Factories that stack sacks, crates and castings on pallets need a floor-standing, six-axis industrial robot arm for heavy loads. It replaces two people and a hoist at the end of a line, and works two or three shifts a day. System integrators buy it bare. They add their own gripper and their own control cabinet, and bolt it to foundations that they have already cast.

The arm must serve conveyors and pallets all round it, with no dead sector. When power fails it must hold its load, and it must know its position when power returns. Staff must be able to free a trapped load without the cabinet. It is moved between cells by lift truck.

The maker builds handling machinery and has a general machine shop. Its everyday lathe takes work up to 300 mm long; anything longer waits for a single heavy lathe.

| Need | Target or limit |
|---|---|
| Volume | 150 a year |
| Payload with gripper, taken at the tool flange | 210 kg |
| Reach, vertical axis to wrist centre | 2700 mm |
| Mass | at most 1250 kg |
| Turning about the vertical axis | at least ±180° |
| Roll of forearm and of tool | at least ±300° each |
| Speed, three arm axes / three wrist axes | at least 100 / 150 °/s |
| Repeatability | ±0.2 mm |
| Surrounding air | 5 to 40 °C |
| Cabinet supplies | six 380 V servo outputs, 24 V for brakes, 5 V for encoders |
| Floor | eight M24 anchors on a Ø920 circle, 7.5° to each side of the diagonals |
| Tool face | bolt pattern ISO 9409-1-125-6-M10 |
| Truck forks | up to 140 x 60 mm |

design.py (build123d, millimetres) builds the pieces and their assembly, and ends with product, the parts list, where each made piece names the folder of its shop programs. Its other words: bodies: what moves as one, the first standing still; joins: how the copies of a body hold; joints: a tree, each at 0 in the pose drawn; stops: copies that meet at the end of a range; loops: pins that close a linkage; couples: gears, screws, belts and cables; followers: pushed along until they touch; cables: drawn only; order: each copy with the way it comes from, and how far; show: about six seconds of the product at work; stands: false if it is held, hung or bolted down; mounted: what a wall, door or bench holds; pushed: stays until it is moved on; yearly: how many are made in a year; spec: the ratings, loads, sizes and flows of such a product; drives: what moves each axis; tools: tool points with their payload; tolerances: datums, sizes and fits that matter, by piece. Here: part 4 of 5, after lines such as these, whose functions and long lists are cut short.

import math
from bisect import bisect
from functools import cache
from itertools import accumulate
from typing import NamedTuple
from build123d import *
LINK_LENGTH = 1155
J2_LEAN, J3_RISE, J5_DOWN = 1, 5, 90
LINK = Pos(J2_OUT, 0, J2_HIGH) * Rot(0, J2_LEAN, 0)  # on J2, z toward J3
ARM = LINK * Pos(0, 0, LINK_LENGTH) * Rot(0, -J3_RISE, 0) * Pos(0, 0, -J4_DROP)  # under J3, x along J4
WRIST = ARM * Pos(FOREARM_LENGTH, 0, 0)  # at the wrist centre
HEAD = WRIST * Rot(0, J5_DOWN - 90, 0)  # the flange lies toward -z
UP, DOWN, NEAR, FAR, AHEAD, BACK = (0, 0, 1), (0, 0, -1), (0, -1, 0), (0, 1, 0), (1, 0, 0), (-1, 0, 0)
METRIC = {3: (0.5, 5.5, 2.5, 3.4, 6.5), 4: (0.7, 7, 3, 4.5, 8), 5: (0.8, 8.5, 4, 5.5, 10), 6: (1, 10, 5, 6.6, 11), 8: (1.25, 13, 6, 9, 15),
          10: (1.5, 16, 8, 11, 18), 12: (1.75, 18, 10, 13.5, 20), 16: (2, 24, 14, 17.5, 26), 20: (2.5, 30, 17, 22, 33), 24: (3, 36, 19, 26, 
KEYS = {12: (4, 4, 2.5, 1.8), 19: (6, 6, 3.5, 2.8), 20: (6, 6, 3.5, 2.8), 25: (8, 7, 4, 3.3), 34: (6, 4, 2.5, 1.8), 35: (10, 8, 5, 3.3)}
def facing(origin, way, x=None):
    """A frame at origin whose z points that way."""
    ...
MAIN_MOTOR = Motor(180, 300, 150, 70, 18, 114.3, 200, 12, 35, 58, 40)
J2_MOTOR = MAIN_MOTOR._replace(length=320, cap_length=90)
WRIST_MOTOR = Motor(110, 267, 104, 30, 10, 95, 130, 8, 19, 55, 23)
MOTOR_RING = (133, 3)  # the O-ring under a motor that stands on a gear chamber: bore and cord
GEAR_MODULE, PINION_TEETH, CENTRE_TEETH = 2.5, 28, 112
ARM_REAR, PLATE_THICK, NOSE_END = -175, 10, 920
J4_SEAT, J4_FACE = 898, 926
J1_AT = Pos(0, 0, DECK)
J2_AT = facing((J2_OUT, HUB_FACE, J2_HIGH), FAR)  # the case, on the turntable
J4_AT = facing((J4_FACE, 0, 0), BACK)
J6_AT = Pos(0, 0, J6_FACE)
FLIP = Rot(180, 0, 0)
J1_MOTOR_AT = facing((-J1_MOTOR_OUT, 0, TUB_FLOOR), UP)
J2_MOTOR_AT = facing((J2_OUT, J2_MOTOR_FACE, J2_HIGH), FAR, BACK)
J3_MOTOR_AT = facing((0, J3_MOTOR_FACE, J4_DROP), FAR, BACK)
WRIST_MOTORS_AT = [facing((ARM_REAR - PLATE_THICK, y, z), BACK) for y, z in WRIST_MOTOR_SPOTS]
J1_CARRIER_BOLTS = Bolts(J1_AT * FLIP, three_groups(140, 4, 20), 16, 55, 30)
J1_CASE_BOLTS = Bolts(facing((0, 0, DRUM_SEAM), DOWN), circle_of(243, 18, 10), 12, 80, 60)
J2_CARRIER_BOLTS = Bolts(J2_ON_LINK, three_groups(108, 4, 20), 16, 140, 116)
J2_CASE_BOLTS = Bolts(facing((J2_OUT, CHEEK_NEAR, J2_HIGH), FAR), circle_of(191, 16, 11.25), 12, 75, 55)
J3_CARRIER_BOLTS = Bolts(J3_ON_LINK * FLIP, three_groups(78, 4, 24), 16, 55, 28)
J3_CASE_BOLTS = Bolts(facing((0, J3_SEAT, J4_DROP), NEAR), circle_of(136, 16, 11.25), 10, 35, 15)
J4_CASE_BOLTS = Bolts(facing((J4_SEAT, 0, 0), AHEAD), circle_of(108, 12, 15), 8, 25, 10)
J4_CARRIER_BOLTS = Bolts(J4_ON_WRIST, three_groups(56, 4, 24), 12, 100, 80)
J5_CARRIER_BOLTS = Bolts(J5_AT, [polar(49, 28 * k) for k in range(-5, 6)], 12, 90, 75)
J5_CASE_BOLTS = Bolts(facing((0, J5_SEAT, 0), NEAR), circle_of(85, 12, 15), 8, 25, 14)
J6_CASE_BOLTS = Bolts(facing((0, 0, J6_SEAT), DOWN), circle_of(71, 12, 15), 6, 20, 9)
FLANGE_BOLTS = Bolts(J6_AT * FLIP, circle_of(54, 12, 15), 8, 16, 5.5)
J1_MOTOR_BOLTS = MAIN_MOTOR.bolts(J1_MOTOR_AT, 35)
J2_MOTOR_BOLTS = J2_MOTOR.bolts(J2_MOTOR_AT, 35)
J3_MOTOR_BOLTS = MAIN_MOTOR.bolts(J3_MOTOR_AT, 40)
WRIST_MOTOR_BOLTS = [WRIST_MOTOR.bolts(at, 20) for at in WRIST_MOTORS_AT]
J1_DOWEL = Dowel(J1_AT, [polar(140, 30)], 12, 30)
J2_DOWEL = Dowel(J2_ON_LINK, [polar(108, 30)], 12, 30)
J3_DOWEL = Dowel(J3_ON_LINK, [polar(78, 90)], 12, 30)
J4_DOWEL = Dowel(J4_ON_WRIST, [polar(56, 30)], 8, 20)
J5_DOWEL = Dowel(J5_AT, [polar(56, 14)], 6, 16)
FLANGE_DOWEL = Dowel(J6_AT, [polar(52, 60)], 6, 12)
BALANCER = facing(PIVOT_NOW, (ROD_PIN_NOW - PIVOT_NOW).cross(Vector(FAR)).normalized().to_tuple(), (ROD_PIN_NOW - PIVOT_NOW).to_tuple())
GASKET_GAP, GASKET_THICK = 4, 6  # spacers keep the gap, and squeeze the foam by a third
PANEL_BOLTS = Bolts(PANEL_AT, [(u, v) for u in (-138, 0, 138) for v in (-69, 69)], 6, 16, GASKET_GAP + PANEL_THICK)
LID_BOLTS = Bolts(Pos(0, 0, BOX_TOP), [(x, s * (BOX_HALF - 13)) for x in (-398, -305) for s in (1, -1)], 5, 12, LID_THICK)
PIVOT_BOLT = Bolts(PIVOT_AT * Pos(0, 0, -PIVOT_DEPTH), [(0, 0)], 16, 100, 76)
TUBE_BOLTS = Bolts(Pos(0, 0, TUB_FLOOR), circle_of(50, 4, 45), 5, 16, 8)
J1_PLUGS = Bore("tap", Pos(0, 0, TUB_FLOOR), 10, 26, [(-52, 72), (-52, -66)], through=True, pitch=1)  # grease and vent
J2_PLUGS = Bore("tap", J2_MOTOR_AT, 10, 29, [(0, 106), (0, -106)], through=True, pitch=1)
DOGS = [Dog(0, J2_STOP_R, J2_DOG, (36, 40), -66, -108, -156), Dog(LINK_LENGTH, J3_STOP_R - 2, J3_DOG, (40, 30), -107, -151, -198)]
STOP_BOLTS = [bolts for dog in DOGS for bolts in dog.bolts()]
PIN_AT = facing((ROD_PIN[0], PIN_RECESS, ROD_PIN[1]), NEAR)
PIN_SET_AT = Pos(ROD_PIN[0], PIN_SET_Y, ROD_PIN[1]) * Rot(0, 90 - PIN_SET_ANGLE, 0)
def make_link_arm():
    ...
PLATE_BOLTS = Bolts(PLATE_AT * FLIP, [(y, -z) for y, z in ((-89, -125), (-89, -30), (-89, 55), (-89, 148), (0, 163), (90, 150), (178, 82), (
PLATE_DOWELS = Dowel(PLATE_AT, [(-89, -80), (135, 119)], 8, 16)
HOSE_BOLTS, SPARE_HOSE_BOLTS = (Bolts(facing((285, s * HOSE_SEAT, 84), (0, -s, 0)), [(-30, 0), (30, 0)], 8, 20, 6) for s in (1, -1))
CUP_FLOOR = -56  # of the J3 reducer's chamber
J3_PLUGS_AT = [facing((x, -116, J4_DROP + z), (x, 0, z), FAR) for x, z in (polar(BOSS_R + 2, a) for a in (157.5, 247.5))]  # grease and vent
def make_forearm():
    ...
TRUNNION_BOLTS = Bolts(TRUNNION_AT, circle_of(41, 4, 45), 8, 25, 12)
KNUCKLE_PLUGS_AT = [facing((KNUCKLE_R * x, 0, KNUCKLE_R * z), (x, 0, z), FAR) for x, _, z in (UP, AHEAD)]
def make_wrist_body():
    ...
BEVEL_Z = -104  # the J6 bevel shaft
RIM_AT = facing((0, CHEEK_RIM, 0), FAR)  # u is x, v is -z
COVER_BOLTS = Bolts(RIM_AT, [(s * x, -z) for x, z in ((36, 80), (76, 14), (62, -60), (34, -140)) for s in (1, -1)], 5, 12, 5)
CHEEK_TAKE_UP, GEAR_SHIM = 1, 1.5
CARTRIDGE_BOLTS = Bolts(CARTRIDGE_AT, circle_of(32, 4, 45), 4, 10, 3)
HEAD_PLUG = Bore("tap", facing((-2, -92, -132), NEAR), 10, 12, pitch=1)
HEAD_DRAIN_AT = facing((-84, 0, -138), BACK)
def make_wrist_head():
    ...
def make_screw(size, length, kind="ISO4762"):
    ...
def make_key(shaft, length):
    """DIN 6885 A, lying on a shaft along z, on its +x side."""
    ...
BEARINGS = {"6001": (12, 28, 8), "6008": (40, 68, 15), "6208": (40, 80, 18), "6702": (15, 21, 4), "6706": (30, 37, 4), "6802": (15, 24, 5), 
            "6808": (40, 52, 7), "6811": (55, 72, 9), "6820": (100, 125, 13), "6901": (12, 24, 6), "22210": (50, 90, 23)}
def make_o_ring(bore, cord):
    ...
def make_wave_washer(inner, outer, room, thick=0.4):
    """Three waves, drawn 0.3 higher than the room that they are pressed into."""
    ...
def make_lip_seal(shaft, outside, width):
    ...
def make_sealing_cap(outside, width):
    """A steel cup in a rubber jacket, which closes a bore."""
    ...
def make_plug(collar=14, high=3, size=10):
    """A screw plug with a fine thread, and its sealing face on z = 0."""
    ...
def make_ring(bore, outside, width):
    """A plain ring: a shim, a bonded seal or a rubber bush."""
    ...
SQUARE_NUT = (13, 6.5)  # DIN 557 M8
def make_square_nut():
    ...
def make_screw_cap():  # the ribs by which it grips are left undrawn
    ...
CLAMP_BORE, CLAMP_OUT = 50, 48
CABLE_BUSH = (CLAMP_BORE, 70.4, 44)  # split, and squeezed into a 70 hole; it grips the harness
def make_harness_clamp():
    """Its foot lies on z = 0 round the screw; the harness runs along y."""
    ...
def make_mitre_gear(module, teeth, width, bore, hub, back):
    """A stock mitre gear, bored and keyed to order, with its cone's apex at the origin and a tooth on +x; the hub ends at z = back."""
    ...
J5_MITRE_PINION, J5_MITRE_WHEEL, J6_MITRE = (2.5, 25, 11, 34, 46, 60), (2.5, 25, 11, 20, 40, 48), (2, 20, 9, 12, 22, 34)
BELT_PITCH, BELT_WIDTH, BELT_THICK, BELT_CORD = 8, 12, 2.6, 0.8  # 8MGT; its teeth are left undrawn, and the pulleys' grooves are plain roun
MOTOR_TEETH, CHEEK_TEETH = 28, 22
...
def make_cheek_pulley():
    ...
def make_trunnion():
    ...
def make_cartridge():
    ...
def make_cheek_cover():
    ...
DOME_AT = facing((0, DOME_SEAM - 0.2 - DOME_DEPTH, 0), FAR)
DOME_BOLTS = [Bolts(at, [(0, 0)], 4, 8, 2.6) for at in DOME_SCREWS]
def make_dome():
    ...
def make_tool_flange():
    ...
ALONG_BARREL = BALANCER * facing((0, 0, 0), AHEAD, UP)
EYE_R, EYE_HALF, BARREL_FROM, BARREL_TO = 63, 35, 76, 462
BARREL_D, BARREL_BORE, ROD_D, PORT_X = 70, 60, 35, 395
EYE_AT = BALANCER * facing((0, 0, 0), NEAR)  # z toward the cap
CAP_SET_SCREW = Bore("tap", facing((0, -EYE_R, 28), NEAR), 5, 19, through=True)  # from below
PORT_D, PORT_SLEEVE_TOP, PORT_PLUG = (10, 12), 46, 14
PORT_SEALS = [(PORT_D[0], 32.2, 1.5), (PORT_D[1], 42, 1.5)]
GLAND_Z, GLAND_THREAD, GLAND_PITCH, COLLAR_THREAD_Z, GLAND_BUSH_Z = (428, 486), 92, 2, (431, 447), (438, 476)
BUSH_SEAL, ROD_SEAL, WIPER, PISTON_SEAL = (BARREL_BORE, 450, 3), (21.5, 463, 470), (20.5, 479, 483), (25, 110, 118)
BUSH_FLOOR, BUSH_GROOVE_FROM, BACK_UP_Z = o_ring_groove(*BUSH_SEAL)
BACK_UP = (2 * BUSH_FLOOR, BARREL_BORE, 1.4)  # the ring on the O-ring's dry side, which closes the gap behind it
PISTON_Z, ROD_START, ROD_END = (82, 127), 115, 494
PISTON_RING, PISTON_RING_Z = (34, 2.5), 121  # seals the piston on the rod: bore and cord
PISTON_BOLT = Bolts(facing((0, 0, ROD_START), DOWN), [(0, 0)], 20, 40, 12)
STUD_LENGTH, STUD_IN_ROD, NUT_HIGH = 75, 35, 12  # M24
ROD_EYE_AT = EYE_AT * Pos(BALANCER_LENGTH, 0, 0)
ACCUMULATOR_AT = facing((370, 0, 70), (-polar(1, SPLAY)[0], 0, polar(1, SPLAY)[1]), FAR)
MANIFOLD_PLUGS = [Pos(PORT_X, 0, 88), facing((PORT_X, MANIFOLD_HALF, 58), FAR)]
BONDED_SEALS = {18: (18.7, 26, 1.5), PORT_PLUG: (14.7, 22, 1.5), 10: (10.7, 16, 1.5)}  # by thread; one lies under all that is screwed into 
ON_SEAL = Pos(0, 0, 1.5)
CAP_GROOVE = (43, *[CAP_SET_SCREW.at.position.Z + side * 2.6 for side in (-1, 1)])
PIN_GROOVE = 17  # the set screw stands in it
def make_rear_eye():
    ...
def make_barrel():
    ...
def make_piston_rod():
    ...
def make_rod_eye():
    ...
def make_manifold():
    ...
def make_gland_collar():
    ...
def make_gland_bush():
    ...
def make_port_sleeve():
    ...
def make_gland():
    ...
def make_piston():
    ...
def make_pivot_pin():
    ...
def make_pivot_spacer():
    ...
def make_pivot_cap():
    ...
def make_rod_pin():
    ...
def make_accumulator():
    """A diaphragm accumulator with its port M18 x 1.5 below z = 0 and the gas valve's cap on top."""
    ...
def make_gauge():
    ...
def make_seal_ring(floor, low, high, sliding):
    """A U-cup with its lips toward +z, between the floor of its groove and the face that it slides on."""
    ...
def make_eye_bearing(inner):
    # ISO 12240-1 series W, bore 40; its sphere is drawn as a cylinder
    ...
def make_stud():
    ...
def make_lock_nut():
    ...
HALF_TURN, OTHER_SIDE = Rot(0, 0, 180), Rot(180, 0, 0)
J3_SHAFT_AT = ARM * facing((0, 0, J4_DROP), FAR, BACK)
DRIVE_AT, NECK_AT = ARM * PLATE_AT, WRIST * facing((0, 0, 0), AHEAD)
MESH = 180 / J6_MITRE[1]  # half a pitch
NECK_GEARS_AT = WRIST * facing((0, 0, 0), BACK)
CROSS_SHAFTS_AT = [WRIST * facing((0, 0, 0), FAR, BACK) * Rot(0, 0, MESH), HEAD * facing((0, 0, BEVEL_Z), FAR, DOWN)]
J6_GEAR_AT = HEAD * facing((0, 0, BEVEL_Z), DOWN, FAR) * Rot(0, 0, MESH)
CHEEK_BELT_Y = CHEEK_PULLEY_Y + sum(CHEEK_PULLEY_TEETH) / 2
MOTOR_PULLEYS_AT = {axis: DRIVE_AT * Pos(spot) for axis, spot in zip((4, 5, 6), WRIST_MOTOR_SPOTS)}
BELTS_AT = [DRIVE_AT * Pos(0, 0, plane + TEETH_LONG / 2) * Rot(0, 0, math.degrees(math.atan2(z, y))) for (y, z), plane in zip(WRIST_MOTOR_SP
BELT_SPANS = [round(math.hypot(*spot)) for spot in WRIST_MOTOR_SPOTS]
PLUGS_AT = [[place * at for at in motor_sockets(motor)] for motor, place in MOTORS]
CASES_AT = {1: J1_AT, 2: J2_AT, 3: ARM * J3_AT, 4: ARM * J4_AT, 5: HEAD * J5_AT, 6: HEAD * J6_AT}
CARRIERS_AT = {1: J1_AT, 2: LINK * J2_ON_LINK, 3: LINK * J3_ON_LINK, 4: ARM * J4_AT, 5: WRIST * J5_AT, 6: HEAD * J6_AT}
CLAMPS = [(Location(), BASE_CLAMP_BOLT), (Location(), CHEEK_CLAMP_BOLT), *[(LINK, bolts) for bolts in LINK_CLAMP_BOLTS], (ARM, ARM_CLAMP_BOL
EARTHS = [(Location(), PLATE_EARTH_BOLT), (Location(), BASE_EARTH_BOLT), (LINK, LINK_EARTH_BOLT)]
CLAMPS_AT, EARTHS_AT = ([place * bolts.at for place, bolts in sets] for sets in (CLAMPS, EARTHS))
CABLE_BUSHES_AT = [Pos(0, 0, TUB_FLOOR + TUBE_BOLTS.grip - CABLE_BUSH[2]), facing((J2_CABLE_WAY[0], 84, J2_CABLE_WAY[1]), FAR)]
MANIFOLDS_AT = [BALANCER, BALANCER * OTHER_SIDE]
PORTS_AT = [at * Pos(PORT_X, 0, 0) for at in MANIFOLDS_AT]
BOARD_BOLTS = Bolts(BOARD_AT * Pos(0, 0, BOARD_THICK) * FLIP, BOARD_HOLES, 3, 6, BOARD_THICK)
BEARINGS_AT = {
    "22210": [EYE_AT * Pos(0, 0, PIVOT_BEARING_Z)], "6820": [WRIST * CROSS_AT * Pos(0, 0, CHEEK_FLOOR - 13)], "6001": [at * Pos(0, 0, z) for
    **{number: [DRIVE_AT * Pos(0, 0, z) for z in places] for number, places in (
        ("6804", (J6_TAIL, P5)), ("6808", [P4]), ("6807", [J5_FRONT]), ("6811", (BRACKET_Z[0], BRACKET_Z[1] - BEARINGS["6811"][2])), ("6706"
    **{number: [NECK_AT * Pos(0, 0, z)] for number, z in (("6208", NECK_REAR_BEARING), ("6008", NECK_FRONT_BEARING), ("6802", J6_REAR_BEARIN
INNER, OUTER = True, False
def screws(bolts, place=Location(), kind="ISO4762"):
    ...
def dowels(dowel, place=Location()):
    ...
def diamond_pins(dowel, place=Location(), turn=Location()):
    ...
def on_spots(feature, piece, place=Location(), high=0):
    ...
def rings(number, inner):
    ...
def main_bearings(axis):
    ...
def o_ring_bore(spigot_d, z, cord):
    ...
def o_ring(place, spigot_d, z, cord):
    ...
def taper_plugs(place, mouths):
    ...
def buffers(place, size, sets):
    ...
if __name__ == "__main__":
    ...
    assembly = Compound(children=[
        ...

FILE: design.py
        *screws(STRIKER_BOLTS),  # Striker screw
        TUBE_BOLTS.at * make_cable_tube(),  # Cable tube-1
        o_ring(TUBE_BOLTS.at, *TUBE_SEAL),  # Tube O-ring-1
        *screws(TUBE_BOLTS),  # Tube screw
        *[at * make_ring(*CABLE_BUSH) for at in CABLE_BUSHES_AT],  # Cable bush
        *on_spots(J1_PLUGS, make_plug()),  # J1 grease plug
        J1_MOTOR_AT * make_motor_stator(MAIN_MOTOR),  # J1 motor stator-1
        J1_MOTOR_AT * make_motor_rotor(MAIN_MOTOR),  # J1 motor rotor-1
        J1_MOTOR_AT * make_motor_brake(MAIN_MOTOR),  # J1 motor brake-1
        J1_MOTOR_AT * make_motor_encoder(MAIN_MOTOR),  # J1 motor encoder-1
        J1_MOTOR_AT * make_j1_pinion(),  # J1 pinion-1
        J1_MOTOR_AT * PINION_SET_SCREW.at * Pos(0, 0, -1.5) * make_screw(6, 6, "ISO4026"),  # Pinion set screw-1
        *screws(J1_MOTOR_BOLTS),  # J1 motor screw
        CASES_AT[2] * make_reducer_case(2),  # J2 reducer case-1
        CARRIERS_AT[2] * make_reducer_carrier(2),  # J2 reducer carrier-1
        J2_AT * HALF_TURN * make_reducer_input(2),  # J2 reducer input-1
        *main_bearings(2),  # J2 main bearing
        o_ring(CASES_AT[2], *REDUCERS[2].seal),  # J2 O-ring-1
        *screws(J2_CASE_BOLTS),  # J2 case screw
        *screws(J2_CARRIER_BOLTS, LINK),  # J2 carrier screw
        *diamond_pins(J2_DOWEL, LINK),  # J2 dowel
        J2_MOTOR_AT * make_motor_stator(J2_MOTOR),  # J2 motor stator-1
        J2_MOTOR_AT * make_motor_rotor(J2_MOTOR),  # J2 motor rotor-1
        J2_MOTOR_AT * make_motor_brake(J2_MOTOR),  # J2 motor brake-1
        J2_MOTOR_AT * make_motor_encoder(J2_MOTOR),  # J2 motor encoder-1
        *screws(J2_MOTOR_BOLTS),  # J2 motor screw
        *on_spots(J2_PLUGS, make_plug()),  # J2 grease plug
        *[at * Pos(0, 0, -0.3 * MOTOR_RING[1]) * make_o_ring(*MOTOR_RING) for at in (J1_MOTOR_AT, J2_MOTOR_AT)],  # Motor O-ring
        *[at * make_harness_clamp() for at in CLAMPS_AT],  # Harness clamp
        *[screw for place, bolts in CLAMPS for screw in screws(bolts, place)],  # Clamp screw
        LINK * make_link_arm(),  # Link arm-1
        LINK * Pos(0, 0, LINK_LENGTH) * make_link_cover(),  # Link cover-1
        *buffers(LINK, DOGS[0].buffer, STOP_BOLTS[:2]),  # J2 buffer
        *buffers(LINK, DOGS[1].buffer, STOP_BOLTS[2:]),  # J3 buffer
        *[screw for bolts in STOP_BOLTS for screw in screws(bolts, LINK)],  # Stop buffer screw
        CASES_AT[3] * make_reducer_case(3),  # J3 reducer case-1
        CARRIERS_AT[3] * make_reducer_carrier(3),  # J3 reducer carrier-1
        CASES_AT[3] * HALF_TURN * make_reducer_input(3),  # J3 reducer input-1
        *main_bearings(3),  # J3 main bearing
        o_ring(CASES_AT[3], *REDUCERS[3].seal),  # J3 O-ring-1
        CARRIERS_AT[3] * make_sealing_cap(*J3_CAP),  # J3 sealing cap-1
        *screws(J3_CARRIER_BOLTS, LINK),  # J3 carrier screw
        *screws(J3_CASE_BOLTS, ARM),  # J3 case screw
        *diamond_pins(J3_DOWEL, LINK),  # J3 dowel
        ARM * make_forearm(),  # Forearm-1
        J3_SHAFT_AT * make_j3_shaft(),  # J3 shaft-1
        J3_SHAFT_AT * Pos(0, 0, J3_KEY[0]) * make_key(25, J3_KEY[1]),  # J3 key-1
        J3_SHAFT_AT * Pos(0, 0, CUP_FLOOR + J3_LIP_SEAL[2]) * FLIP * make_lip_seal(*J3_LIP_SEAL),  # J3 lip seal-1
        ARM * J3_MOTOR_AT * make_motor_stator(MAIN_MOTOR),  # J3 motor stator-1
        ARM * J3_MOTOR_AT * make_motor_rotor(MAIN_MOTOR),  # J3 motor rotor-1
        ARM * J3_MOTOR_AT * make_motor_brake(MAIN_MOTOR),  # J3 motor brake-1
        ARM * J3_MOTOR_AT * make_motor_encoder(MAIN_MOTOR),  # J3 motor encoder-1
        *screws(J3_MOTOR_BOLTS, ARM),  # J3 motor screw
        *taper_plugs(ARM, J3_PLUGS_AT),  # J3 grease plug
        ARM * HOSE_BOLTS.at * make_hose_ring(),  # Hose ring-1
        *screws(HOSE_BOLTS, ARM),  # Hose ring screw
        DRIVE_AT * make_motor_plate(),  # Motor plate-1
        *screws(PLATE_BOLTS, ARM),  # Motor plate screw
        *dowels(PLATE_DOWELS, ARM),  # Motor plate dowel
        DRIVE_AT * make_bearing_bracket(),  # Bearing bracket-1
        *screws(BRACKET_BOLTS, ARM),  # Bracket screw
        *dowels(BRACKET_DOWELS, ARM),  # Bracket dowel
        *[ARM * at * make_motor_stator(WRIST_MOTOR) for at in WRIST_MOTORS_AT],  # Wrist motor stator
        *[ARM * at * make_motor_rotor(WRIST_MOTOR) for at in WRIST_MOTORS_AT],  # Wrist motor rotor
        *[ARM * at * make_motor_brake(WRIST_MOTOR) for at in WRIST_MOTORS_AT],  # Wrist motor brake
        *[ARM * at * make_motor_encoder(WRIST_MOTOR) for at in WRIST_MOTORS_AT],  # Wrist motor encoder
        *[screw for bolts in WRIST_MOTOR_BOLTS for screw in screws(bolts, ARM)],  # Wrist motor screw
        *[DRIVE_AT * at * Pos(0, 0, -SQUARE_NUT[1]) * make_square_nut() for at in sum(NUTS_AT, [])],  # Wrist motor nut
        *[power * make_motor_plug(MAIN_MOTOR.plug) for power, _ in PLUGS_AT[:3]],  # Main plug
        *[power * make_motor_plug(WRIST_MOTOR.plug) for power, _ in PLUGS_AT[3:]],  # Wrist plug
        *[signal * make_motor_plug(SIGNAL_PLUG) for _, signal in PLUGS_AT],  # Encoder plug
        DRIVE_AT * Pos(0, 0, J6_TAIL - WAVE_WASHER[2]) * make_wave_washer(*WAVE_WASHER),  # Wave washer-1
        MOTOR_PULLEYS_AT[4] * make_j4_motor_pulley(),  # J4 motor pulley-1
        MOTOR_PULLEYS_AT[5] * make_j5_motor_pulley(),  # J5 motor pulley-1
        MOTOR_PULLEYS_AT[6] * make_j6_motor_pulley(),  # J6 motor pulley-1
        *[at * PULLEY_SET_SCREWS[axis].at * Pos(0, 0, -1) * make_screw(5, 5, "ISO4026") for axis, at in MOTOR_PULLEYS_AT.items()],  # Pulley set screw
        BELTS_AT[0] * make_belt(MOTOR_TEETH, BELT_SPANS[0]),  # J4 belt-1
        BELTS_AT[1] * make_belt(MOTOR_TEETH, BELT_SPANS[1]),  # J5 belt-1
        BELTS_AT[2] * make_belt(MOTOR_TEETH, BELT_SPANS[2]),  # J6 belt-1
        DRIVE_AT * make_j4_pulley(),  # J4 pulley-1
        DRIVE_AT * make_j5_pulley(),  # J5 pulley-1
        DRIVE_AT * make_j6_pulley(),  # J6 pulley-1
        DRIVE_AT * make_j4_tube(),  # J4 tube-1
        DRIVE_AT * make_j5_tube(),  # J5 tube-1
        DRIVE_AT * make_j6_bar(),  # J6 bar-1
        *[at * make_sleeve(5) for at in BEARINGS_AT["6706"]],  # Tube sleeve
        *[at * make_sleeve(6) for at in BEARINGS_AT["6702"]],  # Bar sleeve
        CASES_AT[4] * make_reducer_case(4),  # J4 reducer case-1
        CARRIERS_AT[4] * make_reducer_carrier(4),  # J4 reducer carrier-1
        CASES_AT[4] * make_reducer_input(4),  # J4 reducer input-1
        *main_bearings(4),  # J4 main bearing
        o_ring(CASES_AT[4], *REDUCERS[4].seal),  # J4 O-ring-1
        *screws(J4_CASE_BOLTS, ARM),  # J4 case screw
        *on_spots(J4_CASE_BOLTS, make_screw_cap(), ARM, NOSE_END - J4_SEAT),  # Screw cap
        *screws(J4_CARRIER_BOLTS, WRIST),  # J4 carrier screw
        *diamond_pins(J4_DOWEL, WRIST),  # J4 dowel
        WRIST * make_wrist_body(),  # Wrist body-1
        *taper_plugs(WRIST, KNUCKLE_PLUGS_AT),  # Knuckle oil plug
        NECK_AT * make_j5_shaft(),  # J5 shaft-1
        NECK_AT * Pos(0, 0, NECK_SEAL_Z) * make_lip_seal(*NECK_SEAL),  # J5 lip seal-1
        NECK_AT * Pos(0, 0, J6_SHAFT_SEAL_Z) * make_lip_seal(*J6_SHAFT_SEAL),  # J6 lip seal-1
        NECK_AT * Pos(0, 0, J5_SHAFT_KEY[0]) * make_key(34, J5_SHAFT_KEY[1]),  # J5 key-1
        NECK_GEARS_AT * make_mitre_gear(*J5_MITRE_PINION),  # J5 mitre pinion-1
        WRIST * facing((0, 0, 0), NEAR, BACK) * make_mitre_gear(*J5_MITRE_WHEEL),  # J5 mitre wheel-1
        NECK_AT * make_j6_shaft(),  # J6 shaft-1
        NECK_AT * make_coupling(),  # Coupling-1
        *[at * make_mitre_gear(*J6_MITRE) for at in (NECK_GEARS_AT, *CROSS_SHAFTS_AT, J6_GEAR_AT)],  # J6 mitre gear
        *[at * Pos(0, 0, MITRE_KEY[0]) * make_key(12, MITRE_KEY[1]) for at in (NECK_GEARS_AT, *CROSS_SHAFTS_AT, J6_GEAR_AT)],  # Gear key
        *[at * Pos(0, 0, CROSS_KEYS[1]) * make_key(12, MITRE_KEY[1]) for at in CROSS_SHAFTS_AT],  # Pulley key
        *[at * make_cross_shaft() for at in CROSS_SHAFTS_AT],  # Cross shaft
        *[at * Pos(0, 0, CROSS_SEAL_Z) * FLIP * make_lip_seal(*CROSS_SEAL) for at in CROSS_SHAFTS_AT],  # Cross lip seal
        *[at * Pos(0, 0, CHEEK_BELT_Y) * way * Pos(0, 0, CHEEK_PULLEY_Y - CHEEK_BELT_Y) * make_cheek_pulley() for at, way in zip(CROSS_SHAFTS_AT, (Location(), OTHER_SIDE))],  # Cheek pulley
        HEAD * facing((0, CHEEK_BELT_Y, 0), FAR, DOWN) * make_belt(CHEEK_TEETH, -BEVEL_Z),  # Cheek belt-1
        WRIST * CROSS_AT * make_trunnion(),  # Trunnion-1
        *screws(TRUNNION_BOLTS, WRIST),  # Trunnion screw
        CASES_AT[5] * make_reducer_case(5),  # J5 reducer case-1
        CARRIERS_AT[5] * make_reducer_carrier(5),  # J5 reducer carrier-1
        CARRIERS_AT[5] * HALF_TURN * make_reducer_input(5),  # J5 reducer input-1
        *main_bearings(5),  # J5 main bearing
        o_ring(CASES_AT[5], *REDUCERS[5].seal),  # J5 O-ring-1
        *screws(J5_CARRIER_BOLTS, WRIST),  # J5 carrier screw
        *screws(J5_CASE_BOLTS, HEAD),  # J5 case screw
        *diamond_pins(J5_DOWEL, WRIST),  # J5 dowel
        HEAD * make_wrist_head(),  # Wrist head-1
        HEAD * DOME_AT * make_dome(),  # Dome-1
        *[screw for bolts in DOME_BOLTS for screw in screws(bolts, HEAD, "ISO7380")],  # Dome screw
        HEAD * BEVEL_AT * make_cartridge(),  # Cartridge-1
        *screws(CARTRIDGE_BOLTS, HEAD),  # Cartridge screw
        HEAD * RIM_AT * make_cheek_cover(),  # Cheek cover-1
        *screws(COVER_BOLTS, HEAD),  # Cheek cover screw
        HEAD * HEAD_PLUG.at * make_plug(20, 8),  # Head grease plug-1
        *taper_plugs(HEAD, [HEAD_DRAIN_AT]),  # Head drain plug
        CASES_AT[6] * make_reducer_case(6),  # J6 reducer case-1
        CARRIERS_AT[6] * make_reducer_carrier(6),  # J6 reducer carrier-1
        CASES_AT[6] * Rot(0, 0, 90 - MESH) * make_reducer_input(6),  # J6 reducer input-1
        J6_GEAR_AT * Pos(0, 0, J6_MITRE[5]) * make_ring(J6_MITRE[3], 18, GEAR_SHIM),  # Gear shim-1
        *main_bearings(6),  # J6 main bearing
        o_ring(CASES_AT[6], *REDUCERS[6].seal),  # J6 O-ring-1
        *screws(J6_CASE_BOLTS, HEAD),  # J6 case screw
        HEAD * make_tool_flange(),  # Tool flange-1
        *screws(FLANGE_BOLTS, HEAD),  # Flange screw
        *diamond_pins(FLANGE_DOWEL, HEAD, FLIP),  # Flange dowel
        *rings("22210", INNER),  # Bearing 22210 inner
        *rings("22210", OUTER),  # Bearing 22210 outer
        *rings("6001", INNER),  # Bearing 6001 inner
        *rings("6001", OUTER),  # Bearing 6001 outer
        *rings("6008", INNER),  # Bearing 6008 inner
        *rings("6008", OUTER),  # Bearing 6008 outer
        *rings("6208", INNER),  # Bearing 6208 inner
        *rings("6208", OUTER),  # Bearing 6208 outer
        *rings("6702", INNER),  # Bearing 6702 inner
        *rings("6702", OUTER),  # Bearing 6702 outer
        *rings("6706", INNER),  # Bearing 6706 inner
        *rings("6706", OUTER),  # Bearing 6706 outer
        *rings("6802", INNER),  # Bearing 6802 inner
        *rings("6802", OUTER),  # Bearing 6802 outer
        *rings("6804", INNER),  # Bearing 6804 inner
        *rings("6804", OUTER),  # Bearing 6804 outer
        *rings("6807", INNER),  # Bearing 6807 inner
        *rings("6807", OUTER),  # Bearing 6807 outer
        *rings("6808", INNER),  # Bearing 6808 inner
        *rings("6808", OUTER),  # Bearing 6808 outer
        *rings("6811", INNER),  # Bearing 6811 inner
        *rings("6811", OUTER),  # Bearing 6811 outer
        *rings("6820", INNER),  # Bearing 6820 inner
        *rings("6820", OUTER),  # Bearing 6820 outer
        *rings("6901", INNER),  # Bearing 6901 inner
        *rings("6901", OUTER),  # Bearing 6901 outer
        EYE_AT * make_rear_eye(),  # Rear eye-1
        ALONG_BARREL * make_barrel(),  # Barrel-1
        *[at * make_manifold() for at in MANIFOLDS_AT],  # Manifold
        *[at * make_port_sleeve() for at in PORTS_AT],  # Port sleeve
        *[o_ring(at, *PORT_SEALS[0]) for at in PORTS_AT],  # Barrel port O-ring
        *[o_ring(at, *PORT_SEALS[1]) for at in PORTS_AT],  # Manifold port O-ring
        *[at * ACCUMULATOR_AT * make_ring(*BONDED_SEALS[18]) for at in MANIFOLDS_AT],  # Accumulator seal

        *[at * MANIFOLD_PLUGS[0] * make_ring(*BONDED_SEALS[PORT_PLUG]) for at in MANIFOLDS_AT],  # Plug seal
        *[at * MANIFOLD_PLUGS[1] * make_ring(*BONDED_SEALS[10]) for at in MANIFOLDS_AT],  # Side port seal
        *[at * ACCUMULATOR_AT * ON_SEAL * make_accumulator() for at in MANIFOLDS_AT],  # Accumulator
        MANIFOLDS_AT[0] * MANIFOLD_PLUGS[0] * ON_SEAL * make_plug(19, 3, PORT_PLUG),  # Bleed plug-1
        MANIFOLDS_AT[1] * MANIFOLD_PLUGS[0] * ON_SEAL * make_plug(19, 3, PORT_PLUG),  # Burst plug-1
        MANIFOLDS_AT[1] * MANIFOLD_PLUGS[1] * ON_SEAL * make_plug(),  # Filling valve-1
        MANIFOLDS_AT[0] * MANIFOLD_PLUGS[1] * ON_SEAL * make_gauge(),  # Pressure gauge-1
        ALONG_BARREL * make_gland_collar(),  # Gland collar-1
        ALONG_BARREL * make_gland_bush(),  # Gland bush-1
        o_ring(ALONG_BARREL, *BUSH_SEAL),  # Bush O-ring-1
        ALONG_BARREL * Pos(0, 0, BACK_UP_Z) * make_ring(*BACK_UP),  # Bush back-up ring-1
        ALONG_BARREL * make_gland(),  # Gland-1
        ALONG_BARREL * Pos(0, 0, ROD_SEAL[2]) * FLIP * make_seal_ring(*ROD_SEAL, ROD_D / 2),  # Rod seal-1
        ALONG_BARREL * Pos(0, 0, WIPER[1]) * make_seal_ring(*WIPER, ROD_D / 2),  # Rod wiper-1
        ALONG_BARREL * make_piston(),  # Piston-1
        ALONG_BARREL * Pos(0, 0, PISTON_SEAL[1]) * make_seal_ring(*PISTON_SEAL, BARREL_BORE / 2),  # Piston seal-1
        ALONG_BARREL * Pos(0, 0, PISTON_RING_Z) * make_o_ring(*PISTON_RING),  # Piston O-ring-1
        *screws(PISTON_BOLT, ALONG_BARREL),  # Piston screw
        ALONG_BARREL * make_piston_rod(),  # Piston rod-1
        ALONG_BARREL * Pos(0, 0, ROD_END) * make_lock_nut(),  # Lock nut-1
        ALONG_BARREL * Pos(0, 0, ROD_END - STUD_IN_ROD + STUD_LENGTH) * make_stud(),  # Rod stud-1
        ROD_EYE_AT * make_rod_eye(),  # Rod eye-1
        ROD_EYE_AT * make_eye_bearing(INNER),  # Eye bearing inner-1
        ROD_EYE_AT * make_eye_bearing(OUTER),  # Eye bearing outer-1
        LINK * PIN_AT * make_rod_pin(),  # Rod pin-1
        LINK * PIN_SET_AT * Pos(0, 0, PIN_GROOVE + 40) * make_screw(12, 40, "ISO4026"),  # Rod pin set screw-1
        PIVOT_BOLT.at * make_pivot_pin(),  # Pivot pin-1
        PIVOT_BOLT.at * make_pivot_spacer(),  # Pivot spacer-1
        *screws(PIVOT_BOLT),  # Pivot screw
        EYE_AT * make_pivot_cap(),  # Pivot cap-1
        EYE_AT * CAP_SET_SCREW.at * Pos(0, 0, CAP_GROOVE[0] + 12 - EYE_R) * make_screw(5, 12, "ISO4026"),  # Cap set screw-1
    ])


# ---------------------------------------------------------------- parts list
ORANGE, BLACK = "#f07000 paint", "#262626 paint"
IRON, MILD, S355, C45, CRMO, LIGHT = "ductile iron", "mild steel S235", "structural steel S355", "steel C45", "alloy steel 42CrMo4", "aluminium 6061-T6"
MADE = {
    "Base": (IRON, BLACK), "Turntable": (IRON, ORANGE), "Link arm": (IRON, ORANGE), "Forearm": ("aluminium A356", ORANGE), "Wrist body": (IRON, ORANGE), "Wrist head": (IRON, ORANGE),
    "Striker": (IRON, ORANGE), "Drag stop": (CRMO, "blackened steel"), "Box lid": (MILD, BLACK), "Connector plate": (MILD, BLACK),
    "Plate gasket": ("foam", "black rubber"), "Brake board": ("FR4", "green plastic"), "Cable tube": (C45, "steel"), "J1 pinion": ("case-hardening steel 16MnCr5", "steel"),
    "J3 shaft": (CRMO, "steel"), "Link cover": ("PA12", ORANGE), "Hose ring": (LIGHT, ORANGE), "Motor plate": (S355, ORANGE), "Bearing bracket": (LIGHT, "aluminium"),
    **{f"J{axis} {kind}": (C45, "steel") for kind in ("motor pulley", "pulley") for axis in (4, 5, 6)}, "Cheek pulley": (C45, "steel"),
    "J4 tube": (CRMO, "steel"), "J5 tube": (CRMO, "steel"), "J6 bar": (CRMO, "steel"),
    "J5 shaft": (CRMO, "steel"), "J6 shaft": (CRMO, "steel"), "Coupling": (CRMO, "steel"), "Cross shaft": (CRMO, "steel"), "Trunnion": (C45, "steel"), "Cartridge": (C45, "steel"),
    "Cheek cover": (LIGHT, ORANGE), "Dome": ("aluminium 5052-H32", ORANGE), "Tool flange": (CRMO, "blackened steel"),
    "Rear eye": (S355, ORANGE), "Barrel": (S355, ORANGE), "Manifold": (S355, ORANGE), "Gland collar": (S355, ORANGE),
    "Port sleeve": (C45, "steel"), "Gland bush": (IRON, "steel"), "Gland": (IRON, ORANGE), "Piston": (IRON, "steel"), "Piston rod": ("hardened shaft steel", "chrome"),
    "Pivot pin": (CRMO, "steel"), "Pivot spacer": (C45, "steel"), "Pivot cap": (LIGHT, ORANGE), "Rod pin": (CRMO, ORANGE), "Rod eye": (CRMO, ORANGE),
}
SCREWS = {
    "J1 buffer screw": J1_BUFFER_BOLTS, "Lid screw": [LID_BOLTS], "Connector plate screw": [PANEL_BOLTS], "Connector screw": [CONNECTOR_BOLTS],
    "Board screw": [BOARD_BOLTS], "Earth screw": [bolts for _, bolts in EARTHS], "J1 carrier screw": [J1_CARRIER_BOLTS], "J1 case screw": [J1_CASE_BOLTS], "Striker screw": [STRIKER_BOLTS],
    "Tube screw": [TUBE_BOLTS], "J1 motor screw": [J1_MOTOR_BOLTS], "J2 case screw": [J2_CASE_BOLTS], "J2 carrier screw": [J2_CARRIER_BOLTS], "J2 motor screw": [J2_MOTOR_BOLTS],
    "Stop buffer screw": STOP_BOLTS, "Clamp screw": [bolts for _, bolts in CLAMPS], "J3 carrier screw": [J3_CARRIER_BOLTS], "J3 case screw": [J3_CASE_BOLTS],
    "J3 motor screw": [J3_MOTOR_BOLTS], "Hose ring screw": [HOSE_BOLTS], "Motor plate screw": [PLATE_BOLTS], "Bracket screw": [BRACKET_BOLTS],
    "Wrist motor screw": WRIST_MOTOR_BOLTS, "J4 case screw": [J4_CASE_BOLTS], "J4 carrier screw": [J4_CARRIER_BOLTS], "Trunnion screw": [TRUNNION_BOLTS],
    "J5 carrier screw": [J5_CARRIER_BOLTS], "J5 case screw": [J5_CASE_BOLTS], "Dome screw": DOME_BOLTS, "Cartridge screw": [CARTRIDGE_BOLTS], "Cheek cover screw": [COVER_BOLTS],
    "J6 case screw": [J6_CASE_BOLTS], "Flange screw": [FLANGE_BOLTS], "Piston screw": [PISTON_BOLT], "Pivot screw": [PIVOT_BOLT],
}
HEADS = {"Lid screw": "ISO10642", "Dome screw": "ISO7380"}
PAINTED_OVER = {"Lid screw": BLACK, "Hose ring screw": ORANGE, "Dome screw": ORANGE, "Wrist motor screw": ORANGE, "Motor plate screw": ORANGE}
DOWELS = {"Motor plate dowel": PLATE_DOWELS, "Bracket dowel": BRACKET_DOWELS}
DIAMOND_PINS = {"J1 dowel": J1_DOWEL, "J2 dowel": J2_DOWEL, "J3 dowel": J3_DOWEL, "J4 dowel": J4_DOWEL, "J5 dowel": J5_DOWEL, "Flange dowel": FLANGE_DOWEL}  # each stands beside a spigot
SERVO_FITTINGS = "shaft seal, PTC thermal protector and absolute encoder"
# name, and grams of stator, rotor, brake and encoder
MAIN_SERVO = (MAIN_MOTOR, f"AC servo motor 180 frame 380 V 19 A 5.5 kW 35 N m, 3100 rpm at most, with 24 V brake of 50 N m, {SERVO_FITTINGS}", (19500, 7000, 3300, 200))
SERVOS = {
    "J1 motor": MAIN_SERVO, "J3 motor": MAIN_SERVO,
    "J2 motor": (J2_MOTOR, f"AC servo motor 180 frame 380 V 26 A 7.5 kW 48 N m, 3100 rpm at most, with 24 V brake of 72 N m, {SERVO_FITTINGS}", (24000, 8500, 3300, 200)),
    "Wrist motor": (WRIST_MOTOR, f"AC servo motor 110 frame 380 V 8 A 3 kW 11 N m, 4000 rpm at most, with 24 V brake of 16 N m, {SERVO_FITTINGS}", (6300, 2300, 1200, 200)),
}
MOTOR_PARTS = ("stator", "rotor", "brake", "encoder")
# ratio, rated N m, and grams of case, carrier, input and each main bearing
GEARING = {1: (37.3, 4900, (50000, 66000, 9000, 4500)), 2: (157, 7000, (27000, 48000, 1500, 3200)), 3: (161, 4900, (11000, 25000, 430, 1600)),
           4: (129, 1570, (5500, 7000, 700, 700)), 5: (137, 1225, (2700, 5000, 450, 400)), 6: (105, 620, (1800, 2700, 120, 220))}
BEARING_NAMES = {"22210": "spherical roller bearing 22210, sealed, 50 x 90 x 23", **{n: f"deep-groove ball bearing {n}-2RZ, {' x '.join(map(str, BEARINGS[n]))}"
                 for n in ("6008", "6208", "6702", "6706", "6807", "6808", "6811", "6820")}}
COUNTS = {
    "J1 buffer": 2, "J2 buffer": 2, "J3 buffer": 2, "Gasket spacer": len(PANEL_BOLTS.spots), "Earth lug": len(EARTHS), "Motor O-ring": 2, "Cable bush": len(CABLE_BUSHES_AT),
    "Standoff": len(BOARD_HOLES), "Button boot": len(BUTTONS), "J1 grease plug": 2, "J2 grease plug": 2, "J3 grease plug": len(J3_PLUGS_AT), "Harness clamp": len(CLAMPS),
    "Main plug": 3, "Wrist plug": 3, "Encoder plug": 6, "Pulley set screw": 3, "Wrist motor nut": 12, "Tube sleeve": len(STEADIES), "Bar sleeve": len(STEADIES),
    "Screw cap": len(J4_CASE_BOLTS.spots), "Knuckle oil plug": len(KNUCKLE_PLUGS_AT), "J6 mitre gear": 4, "Gear key": 4, "Pulley key": 2, "Cross shaft": 2, "Cross lip seal": 2, "Cheek pulley": 2,
    **dict.fromkeys(("Manifold", "Accumulator", "Port sleeve", "Barrel port O-ring", "Manifold port O-ring", "Accumulator seal", "Plug seal", "Side port seal"), len(MANIFOLDS_AT)),
    **{f"Wrist motor {part}": 3 for part in MOTOR_PARTS}, **{f"J{axis} main bearing": 2 for axis in REDUCERS},
    **{f"Bearing {number} {part}": len(places) for number, places in BEARINGS_AT.items() for part in ("inner", "outer")},
    **{name: sum(len(bolts.spots) for bolts in sets) for name, sets in SCREWS.items()}, **{name: len(dowel.spots) for name, dowel in DOWELS.items()},
}


def copies(*names):
    """A name with a number is that copy; without one it stands for all its copies."""
    return [copy for name in names for copy in ([name] if name.rpartition("-")[2].isdigit() else [f"{name}-{k + 1}" for k in range(COUNTS.get(name, 1))])]


def point(place, *at):
    return [round(v, 3) for v in (place * Pos(*at)).position]


def way(place, direction=UP):
    return [round(v, 6) for v in (place * Pos(*direction)).position - place.position]


def thread(male, d, pitch, place, length):
    return {"male": male, "d": d, "pitch": pitch, "from": point(place), "to": point(place, 0, 0, -length)}


def tapped_holes(bores):
    return [thread(False, b.d, b.lead, b.at * Pos(x, y), b.depth) for b in bores if b.how == "tap" for x, y in b.spots]


def bought(name, material, finish, grams=None, threads=None):
    return {key: value for key, value in (("bought", name), ("material", material), ("finish", finish), ("grams", grams), ("threads", threads)) if value}


def rubber(name, compound="NBR"):
    return bought(f"{name}, {compound}", f"rubber {compound}", "black rubber")


def o_ring_entry(bore, cord):
    return bought(f"ORING {bore:g}x{cord}", "rubber NBR", "black rubber")


def spigot_ring_entry(seal):
    # It is named as it lies stretched in its groove; the next smaller stock ring is bought
    return o_ring_entry(o_ring_bore(*seal), seal[2])


def hard_ring_entry(bore, cord):
    return rubber(f"O-ring {bore:g} x {cord}, 90 Shore A")


def cup_entry(name):
    return bought(f"{name}, polyurethane 93 Shore A, 400 bar", "TPU", "black rubber")


def plug_entry(name, d, grams):
    return bought(name, "brass C360", "nickel", grams, [thread(False, d, PLUGS[d][0], Location(), 8)])


def belt_entry(teeth, span):
    return bought(f"high-torque toothed belt 8MGT, {teeth * BELT_PITCH + 2 * span} long, {BELT_WIDTH} wide", "rubber CR", "black rubber")


def key_entry(shaft, length):
    return bought(f"parallel key DIN 6885 {KEYS[shaft][0]} x {KEYS[shaft][1]} x {length}", C45, "steel")


def mitre_entry(gear):
    return bought(f"hardened and ground mitre gear, module {gear[0]}, {gear[1]} teeth, bore {gear[3]} with keyway", "case-hardening steel 16MnCr5", "steel")


def reducer_entries(axis):
    ratio, rated, grams = GEARING[axis]
    tilting = " for a tilting moment of 15 kN m, 30 at a stop" * (axis == 2)
    name = f"{'hollow ' * (axis in (1, 4))}two-stage cycloidal reducer, {ratio} : 1, {rated} N m, with main bearings{tilting}, {'sealed and greased' if axis > 3 else 'and output seal'}"
    unit = REDUCERS[axis]
    return {f"J{axis} reducer case": bought(name, C45, ORANGE if axis != 5 else "steel", grams[0], tapped_holes(unit.case_holes)),
            f"J{axis} reducer carrier": bought(name, C45, ORANGE if axis < 5 else "blackened steel", grams[1], tapped_holes(unit.carrier_holes)),
            f"J{axis} reducer input": bought(name, "case-hardening steel 16MnCr5", "steel", grams[2]),
            f"J{axis} main bearing": bought(name, "bearing steel 100Cr6", "steel", grams[3]),
            f"J{axis} O-ring": spigot_ring_entry(unit.seal)}


def motor_entries(label, motor, name, grams):
    sockets = [thread(True, d, PLUGS[d][0], at, 10) for at, d in zip(motor_sockets(motor), (motor.plug, SIGNAL_PLUG))]
    return {f"{label} {part}": bought(name, MILD, finish, g, threads) for part, g, finish, threads in zip(MOTOR_PARTS, grams, (ORANGE, "steel", "blackened steel", "black plastic"), (sockets, None, None, None))}


PLUG_THREAD, PORT_THREAD = [thread(True, 10, 1, Location(), 8)], [thread(True, PORT_PLUG, 1.5, Location(), 8)]
PIECES = {
    **{name: {"folder": name.lower().replace(" ", "_"), "material": material, "finish": finish} for name, (material, finish) in MADE.items()},
    **{name: {"bought": f"{HEADS.get(name, 'ISO4762')} M{sets[0].size}x{sets[0].length}", "finish": PAINTED_OVER.get(name, "blackened steel")} for name, sets in SCREWS.items()},
    **{name: {"bought": f"ISO2338 {dowel.d}x{dowel.length}"} for name, dowel in DOWELS.items()},
    **{name: bought(f"dowel pin {pin.d} p6 x {pin.length} with a diamond head, hardened and ground", "bearing steel 100Cr6", "steel") for name, pin in DIAMOND_PINS.items()},
    **{f"Bearing {number} {part}": bought(BEARING_NAMES[number], "bearing steel 100Cr6", "steel") if number in BEARING_NAMES else {"bought": f"BEARING {number}"} for number in BEARINGS for part in ("inner", "outer")},
    **{name: entry for axis in REDUCERS for name, entry in reducer_entries(axis).items()},
    **{name: entry for label, servo in SERVOS.items() for name, entry in motor_entries(label, *servo).items()},
    **dict.fromkeys(("J1 grease plug", "J2 grease plug"), bought("screw plug M10 x 1 with seal", MILD, "zinc steel", threads=PLUG_THREAD)),
    **{name: bought("taper plug DIN 906 M10 x 1", MILD, finish, threads=PLUG_THREAD) for name, finish in (("J3 grease plug", "zinc steel"), ("Knuckle oil plug", ORANGE), ("Head drain plug", ORANGE))},
    "Bleed plug": bought("screw plug M14 x 1.5, 400 bar", MILD, ORANGE, threads=PORT_THREAD),
    "Burst plug": bought("burst-disc plug M14 x 1.5, 330 bar", MILD, ORANGE, threads=PORT_THREAD),
    **{name: bought("bonded seal {} x {} x {}, steel with an NBR lip".format(*BONDED_SEALS[size]), MILD, "zinc steel") for name, size in (("Accumulator seal", 18), ("Plug seal", PORT_PLUG), ("Side port seal", 10))},
    "Filling valve": bought("screw-in check valve M10 x 1, 400 bar", MILD, ORANGE, threads=PLUG_THREAD),
    "Head grease plug": bought("capped grease nipple M10 x 1", MILD, ORANGE, threads=PLUG_THREAD),
    "Pinion set screw": {"bought": "ISO4026 M6x6"}, "Rod pin set screw": {"bought": "ISO4026 M12x40"}, "Pulley set screw": {"bought": "ISO4026 M5x5"}, "Cap set screw": {"bought": "ISO4026 M5x12"},
    "Wrist motor nut": bought("square nut DIN 557 M8", MILD, "zinc steel", threads=[thread(False, 8, METRIC[8][0], Pos(0, 0, SQUARE_NUT[1]), SQUARE_NUT[1])]),
    "Gear shim": bought(f"shim ring DIN 988 12 x 18 x {GEAR_SHIM}", "spring steel", "steel"),
    "J3 key": key_entry(25, J3_KEY[1]), "J5 key": key_entry(34, J5_SHAFT_KEY[1]), "Gear key": key_entry(12, MITRE_KEY[1]), "Pulley key": key_entry(12, MITRE_KEY[1]),
    "J5 mitre pinion": mitre_entry(J5_MITRE_PINION), "J5 mitre wheel": mitre_entry(J5_MITRE_WHEEL), "J6 mitre gear": mitre_entry(J6_MITRE),
    **{f"J{axis} belt": belt_entry(MOTOR_TEETH, span) for axis, span in zip((4, 5, 6), BELT_SPANS)}, "Cheek belt": belt_entry(CHEEK_TEETH, -BEVEL_Z),
    **{name: spigot_ring_entry(seal) for name, seal in (("Tube O-ring", TUBE_SEAL), ("Bush O-ring", BUSH_SEAL))},
    **{name: hard_ring_entry(o_ring_bore(*seal), seal[2]) for name, seal in zip(("Barrel port O-ring", "Manifold port O-ring"), PORT_SEALS)},
    "Motor O-ring": o_ring_entry(*MOTOR_RING), "Piston O-ring": hard_ring_entry(*PISTON_RING),
    "Bush back-up ring": rubber("back-up ring {:g} x {:g} x {:g}, 90 Shore A".format(*BACK_UP)), "J3 sealing cap": rubber("sealing cap {} x {}".format(*J3_CAP)),
    **{f"{name} lip seal": rubber("shaft lip seal {} x {} x {}".format(*size), compound)
       for name, size, compound in (("Tube", TUBE_LIP_SEAL, "NBR"), ("J3", J3_LIP_SEAL, "NBR"), ("J5", NECK_SEAL, "FKM"), ("J6", J6_SHAFT_SEAL, "FKM"), ("Cross", CROSS_SEAL, "FKM"))},
    **{name: rubber("lipped bearing damper ring {:g} x {:g} x {:g}".format(*SLEEVES[axis])) for name, axis in (("Tube sleeve", 5), ("Bar sleeve", 6))},
    "Rod seal": cup_entry("hydraulic rod seal 35 x 43 x 7"), "Rod wiper": rubber("rod wiper 35 x 41 x 4"), "Piston seal": cup_entry("hydraulic piston seal 60 x 50 x 8"),
    **{f"J{axis} buffer": bought("polyurethane buffer {} x {}, 90 Shore A".format(*size), "TPU", "black rubber") for axis, size in enumerate((J1_BUFFER, *(dog.buffer for dog in DOGS)), 1)},
    "Button boot": rubber("push-button boot for a 10 mm hole", "EPDM"), "Cable bush": rubber("split cable bush {} x {} x {}".format(*CABLE_BUSH)),
    "Screw cap": bought("ribbed cap for an M8 counterbore", "PP", ORANGE), "Harness clamp": bought(f"hinged conduit holder {CLAMP_BORE}", "PA6", "black plastic"),
    "Power connector": bought("rectangular connector size 10 B with hood, three modules of 2 poles, and earth, 1000 V 70 A", "aluminium A380", "grey paint", 450),
    "Arm connector": bought("rectangular connector size 16 B with hood, two modules of 2 poles 70 A, two of 4 poles 40 A, and earth, 690 V", "aluminium A380", "grey paint", 560),
    "Signal connector": bought("rectangular connector size 10 B with hood, 42 poles, 250 V 10 A", "aluminium A380", "grey paint", 420),
    "Main plug": plug_entry("round power plug M40, 6 poles, 630 V 70 A", MAIN_MOTOR.plug, 400),
    "Wrist plug": plug_entry("round power plug M23, 6 poles, 630 V 30 A", WRIST_MOTOR.plug, 110),
    "Encoder plug": plug_entry("round signal plug M23, 9 poles", SIGNAL_PLUG, 100),
    "Gasket spacer": bought(f"spacer 6.4 x 10 x {GASKET_GAP}", MILD, "zinc steel"),
    "Wave washer": {**bought("wave spring washer for a bearing of 32, free height 3, 90 N at 1.5", "spring steel", "blackened steel"), "flexible": True},
    "Standoff": {"bought": f"STANDOFF M3x{STANDOFF}"},
    "Earth lug": bought("earth ring terminal M5, 6 mm2", "copper", "tin"),
    "Accumulator": bought("diaphragm accumulator 0.75 litre, 330 bar, M18 x 1.5, precharged to 110 bar", S355, ORANGE, 3200, [thread(True, 18, 1.5, Location(), 14)]),
    "Pressure gauge": bought("pressure gauge 40, 0 to 400 bar, M10 x 1", "stainless steel 304", "stainless steel", 110, PLUG_THREAD),
    **{f"Eye bearing {part}": bought("maintenance-free spherical plain bearing, wide inner ring, 40 x 62 x 40 / 33", "bearing steel 100Cr6", "steel") for part in ("inner", "outer")},
    "Rod stud": {"bought": f"ROD M24x{STUD_LENGTH}"},
    "Lock nut": {"bought": "ISO4035 M24", "finish": ORANGE},
}
PIECES["Gland collar"]["threads"] = [thread(True, GLAND_THREAD, GLAND_PITCH, Pos(0, 0, COLLAR_THREAD_Z[1]), COLLAR_THREAD_Z[1] - COLLAR_THREAD_Z[0])]
PIECES["Gland"]["threads"] = [thread(False, GLAND_THREAD, GLAND_PITCH, Pos(0, 0, COLLAR_THREAD_Z[1]), COLLAR_THREAD_Z[1] - GLAND_Z[0])]

# ---------------------------------------------------------------- bodies and joints
BODIES = {
    "base": copies("Base"),
    "drag stop": copies("Drag stop", "J1 buffer", "J1 buffer screw"),
    "turntable": copies("Turntable", "J1 reducer case", "J1 O-ring", "J1 case screw", "Striker", "Striker screw", "Cable tube", "Tube O-ring", "Tube screw", "Cable bush", "J1 grease plug",
                        "J1 motor stator", "J1 motor brake", "J1 motor encoder", "J1 motor screw", "J2 reducer case", "J2 O-ring", "J2 case screw", "J2 motor stator", "J2 motor brake",
                        "J2 motor encoder", "J2 motor screw", "J2 grease plug", "Motor O-ring", "Harness clamp-2", "Clamp screw-2", "Main plug-1", "Main plug-2",
                        "Encoder plug-1", "Encoder plug-2", "Pivot pin", "Pivot spacer", "Pivot screw", "Bearing 22210 inner"),
    "J1 centre gear": copies("J1 reducer input"),
    "J1 rotor": copies("J1 motor rotor", "J1 pinion", "Pinion set screw"),
    "link arm": copies("Link arm", "Link cover", "J2 reducer carrier", "J2 main bearing", "J2 carrier screw", "J2 dowel", "J3 reducer carrier", "J3 main bearing", "J3 carrier screw",
                       "J3 dowel", "J3 sealing cap", "Rod pin", "Rod pin set screw", "Eye bearing inner", "J2 buffer", "J3 buffer", "Stop buffer screw", "Harness clamp-3", "Harness clamp-4",
                       "Clamp screw-3", "Clamp screw-4", "Earth lug-3", "Earth screw-3"),
    "J2 rotor": copies("J2 motor rotor", "J2 reducer input"),
    "cylinder": copies("Rear eye", "Barrel", "Manifold", "Accumulator", "Bleed plug", "Burst plug", "Filling valve", "Pressure gauge", "Gland collar", "Gland bush", "Bush O-ring", "Bush back-up ring", "Gland", "Rod seal",
                       "Rod wiper", "Port sleeve", "Barrel port O-ring", "Manifold port O-ring", "Accumulator seal", "Plug seal", "Side port seal", "Pivot cap", "Cap set screw", "Bearing 22210 outer"),
    "piston": copies("Piston rod", "Piston", "Piston seal", "Piston O-ring", "Piston screw", "Rod stud", "Lock nut", "Rod eye", "Eye bearing outer"),
    "forearm": copies("Forearm", "J3 reducer case", "J3 O-ring", "J3 case screw", "J3 lip seal", "J3 motor stator", "J3 motor brake", "J3 motor encoder", "J3 motor screw", "J3 grease plug",
                      "Hose ring", "Hose ring screw", "Harness clamp-5", "Clamp screw-5", "Motor plate", "Motor plate screw", "Motor plate dowel", "Bearing bracket",
                      "Bracket screw", "Bracket dowel", "Wrist motor stator", "Wrist motor brake", "Wrist motor encoder", "Wrist motor screw", "Main plug-3", "Wrist plug", *copies("Encoder plug")[2:],
                      "J4 belt", "J5 belt", "J6 belt", "Wrist motor nut", "Wave washer", "Bearing 6804 outer-1", "Bearing 6811 outer", "J4 reducer case", "J4 O-ring", "J4 case screw", "Screw cap"),
    "J3 rotor": copies("J3 motor rotor", "J3 shaft", "J3 key", "J3 reducer input"),
    **{f"J{k + 3} rotor": copies(f"Wrist motor rotor-{k}", f"J{k + 3} motor pulley", f"Pulley set screw-{k}") for k in (1, 2, 3)},
    "J4 line": copies("J4 pulley", "J4 tube", "Tube sleeve", "J4 reducer input", "Bearing 6811 inner", "Bearing 6808 outer", "Bearing 6807 outer", "Bearing 6706 outer"),
    "wrist": copies("Wrist body", "J4 reducer carrier", "J4 main bearing", "J4 carrier screw", "J4 dowel", "Bearing 6208 outer", "Bearing 6008 outer", "Trunnion", "Trunnion screw",
                    "Bearing 6820 inner", "Bearing 6001 outer-1", "Bearing 6001 outer-2", "J5 reducer carrier", "J5 main bearing", "J5 carrier screw", "J5 dowel",
                    "J5 lip seal", "Cross lip seal-1", "Knuckle oil plug"),
    "J5 line": copies("J5 pulley", "J5 tube", "Bar sleeve", "J5 shaft", "J5 key", "J5 mitre pinion", "J6 lip seal", "Bearing 6808 inner", "Bearing 6807 inner", "Bearing 6804 outer-2",
                      "Bearing 6706 inner", "Bearing 6702 outer", "Bearing 6208 inner", "Bearing 6008 inner", "Bearing 6802 outer", "Bearing 6901 outer"),
    "J5 input": copies("J5 reducer input", "J5 mitre wheel"),
    "J6 line": copies("J6 pulley", "J6 bar", "Coupling", "J6 shaft", "Gear key-1", "J6 mitre gear-1", "Bearing 6804 inner", "Bearing 6702 inner", "Bearing 6802 inner", "Bearing 6901 inner"),
    "cross shaft": copies("Cross shaft-1", "Gear key-2", "J6 mitre gear-2", "Pulley key-1", "Cheek pulley-1", "Bearing 6001 inner-1", "Bearing 6001 inner-2"),
    "head": copies("Wrist head", "J5 reducer case", "J5 O-ring", "J5 case screw", "Dome", "Dome screw", "Bearing 6820 outer", "Cartridge", "Cartridge screw", "Bearing 6001 outer-3",
                   "Bearing 6001 outer-4", "Cross lip seal-2", "Cheek belt", "Cheek cover", "Cheek cover screw", "Head grease plug", "Head drain plug", "J6 reducer case", "J6 O-ring", "J6 case screw"),
    "bevel shaft": copies("Cross shaft-2", "Gear key-3", "J6 mitre gear-3", "Pulley key-2", "Cheek pulley-2", "Bearing 6001 inner-3", "Bearing 6001 inner-4"),
    "J6 input": copies("J6 reducer input", "Gear shim", "Gear key-4", "J6 mitre gear-4"),
    "flange": copies("Tool flange", "J6 reducer carrier", "J6 main bearing", "Flange screw", "Flange dowel"),
}


def hinge(name, on, moves, place, axis=UP, **more):
    return {"name": name, "type": "hinge", "on": on, "moves": moves, "at": point(place), "axis": way(place, axis), **more}


def spindle(name, on, place, axis=UP):
    return hinge(name, on, name, place, axis)

# The ranges count from the pose; about +y, forward and down are positive.
JOINTS = [
    hinge("J1", "base", "turntable", J1_AT, range=[-185, 185]),
    hinge("J2", "turntable", "link arm", LINK, FAR, range=[-50 - J2_LEAN, 85 - J2_LEAN]),
    hinge("J3", "link arm", "forearm", LINK * Pos(0, 0, LINK_LENGTH), FAR, range=[J3_RISE - 210, J3_RISE + 65]),
    hinge("J4", "forearm", "wrist", ARM * J4_AT, DOWN, range=[-350, 350]),
    hinge("J5", "wrist", "head", WRIST, FAR, range=[-125 - J5_DOWN, 125 - J5_DOWN]),
    hinge("J6", "head", "flange", HEAD * J6_AT, DOWN, range=[-350, 350]),
    {"name": "drag", "type": "slide", "on": "base", "moves": "drag stop", "at": point(DRAG_AT), "axis": FAR, "range": [-DRAG_TRAVEL, DRAG_TRAVEL]},
    hinge("cylinder swing", "turntable", "cylinder", BALANCER, FAR),
    {"name": "stroke", "type": "slide", "on": "cylinder", "moves": "piston", "at": point(ALONG_BARREL, 0, 0, PISTON_Z[0]), "axis": way(ALONG_BARREL), "range": [BARREL_FROM - PISTON_Z[0], GLAND_BUSH_Z[0] - PISTON_Z[1]]},
    spindle("J1 centre gear", "turntable", J1_AT), spindle("J1 rotor", "turntable", J1_MOTOR_AT), spindle("J2 rotor", "turntable", J2_MOTOR_AT), spindle("J3 rotor", "forearm", ARM * J3_MOTOR_AT),
    *[spindle(f"J{axis} rotor", "forearm", ARM * at) for axis, at in zip((4, 5, 6), WRIST_MOTORS_AT)],
    spindle("J4 line", "forearm", DRIVE_AT, DOWN), spindle("J5 line", "wrist", NECK_GEARS_AT), spindle("J6 line", "wrist", NECK_GEARS_AT), spindle("J5 input", "wrist", CARRIERS_AT[5]),
    spindle("cross shaft", "wrist", CROSS_SHAFTS_AT[0]), spindle("bevel shaft", "head", CROSS_SHAFTS_AT[1]), spindle("J6 input", "head", J6_GEAR_AT),
]


def reduced(follows, axis, sign=1, output="carrier"):
    return {"follows": follows, "drive": f"J{axis}", "ratio": sign * GEARING[axis][0], "between": copies(f"J{axis} reducer input", f"J{axis} reducer {output}"), "unit": True}


def geared(follows, drive, ratio, *between):
    return {"follows": follows, "drive": drive, "ratio": ratio, "between": copies(*between)}


def belted(follows, drive, belt, *between):
    return {"follows": follows, "drive": drive, "between": copies(*between), "belt": f"{belt}-1"}


COUPLES = [
    reduced("J1 centre gear", 1, -1), geared("J1 rotor", "J1 centre gear", -CENTRE_TEETH / PINION_TEETH, "J1 pinion", "J1 reducer input"),
    reduced("J2 rotor", 2), reduced("J3 rotor", 3, -1),
    reduced("J4 line", 4, -1), belted("J4 rotor", "J4 line", "J4 belt", "J4 motor pulley", "J4 pulley"),
    reduced("J5 input", 5, output="case"), geared("J5 line", "J5 input", -1, "J5 mitre pinion", "J5 mitre wheel"), belted("J5 rotor", "J5 line", "J5 belt", "J5 motor pulley", "J5 pulley"),
    reduced("J6 input", 6), geared("bevel shaft", "J6 input", -1, "J6 mitre gear-3", "J6 mitre gear-4"), belted("cross shaft", "bevel shaft", "Cheek belt", "Cheek pulley-1", "Cheek pulley-2"),
    geared("J6 line", "cross shaft", -1, "J6 mitre gear-1", "J6 mitre gear-2"), belted("J6 rotor", "J6 line", "J6 belt", "J6 motor pulley", "J6 pulley"),
]


def drive(axis, motor, copy, rated, peak, speed, **more):
    return {"joint": f"J{axis}", "by": [f"{motor} stator-{copy}", f"{motor} rotor-{copy}"], "rated": rated, "peak": peak, "speed": speed, "brake": True, **more}


# Rated is no more than the motor gives through its gearing at 85 percent, nor than the reducer bears. The counterbalance takes up to 6500 N m off J2.
# The J6 motor turns with J4 as well as with J5, and the couples leave both crossings out; the controller corrects them
DRIVES = [drive(1, "J1 motor", 1, 4400, 11000, 123), drive(2, "J2 motor", 1, 6400, 16000, 115), drive(3, "J3 motor", 1, 4500, 11000, 112),
          drive(4, "Wrist motor", 1, 1200, 3000, 179), drive(5, "Wrist motor", 2, 1200, 2800, 172, **{"with": "J4"}), drive(6, "Wrist motor", 3, 620, 1550, 219, **{"with": "J5"})]


def joined(how, host, *guests):
    return [[guest, copies(host)[0], how] for guest in copies(*guests)]


def pressed(host, *guests):
    return joined("press", host, *guests)


def bonded(host, *guests):
    return joined("glue", host, *guests)
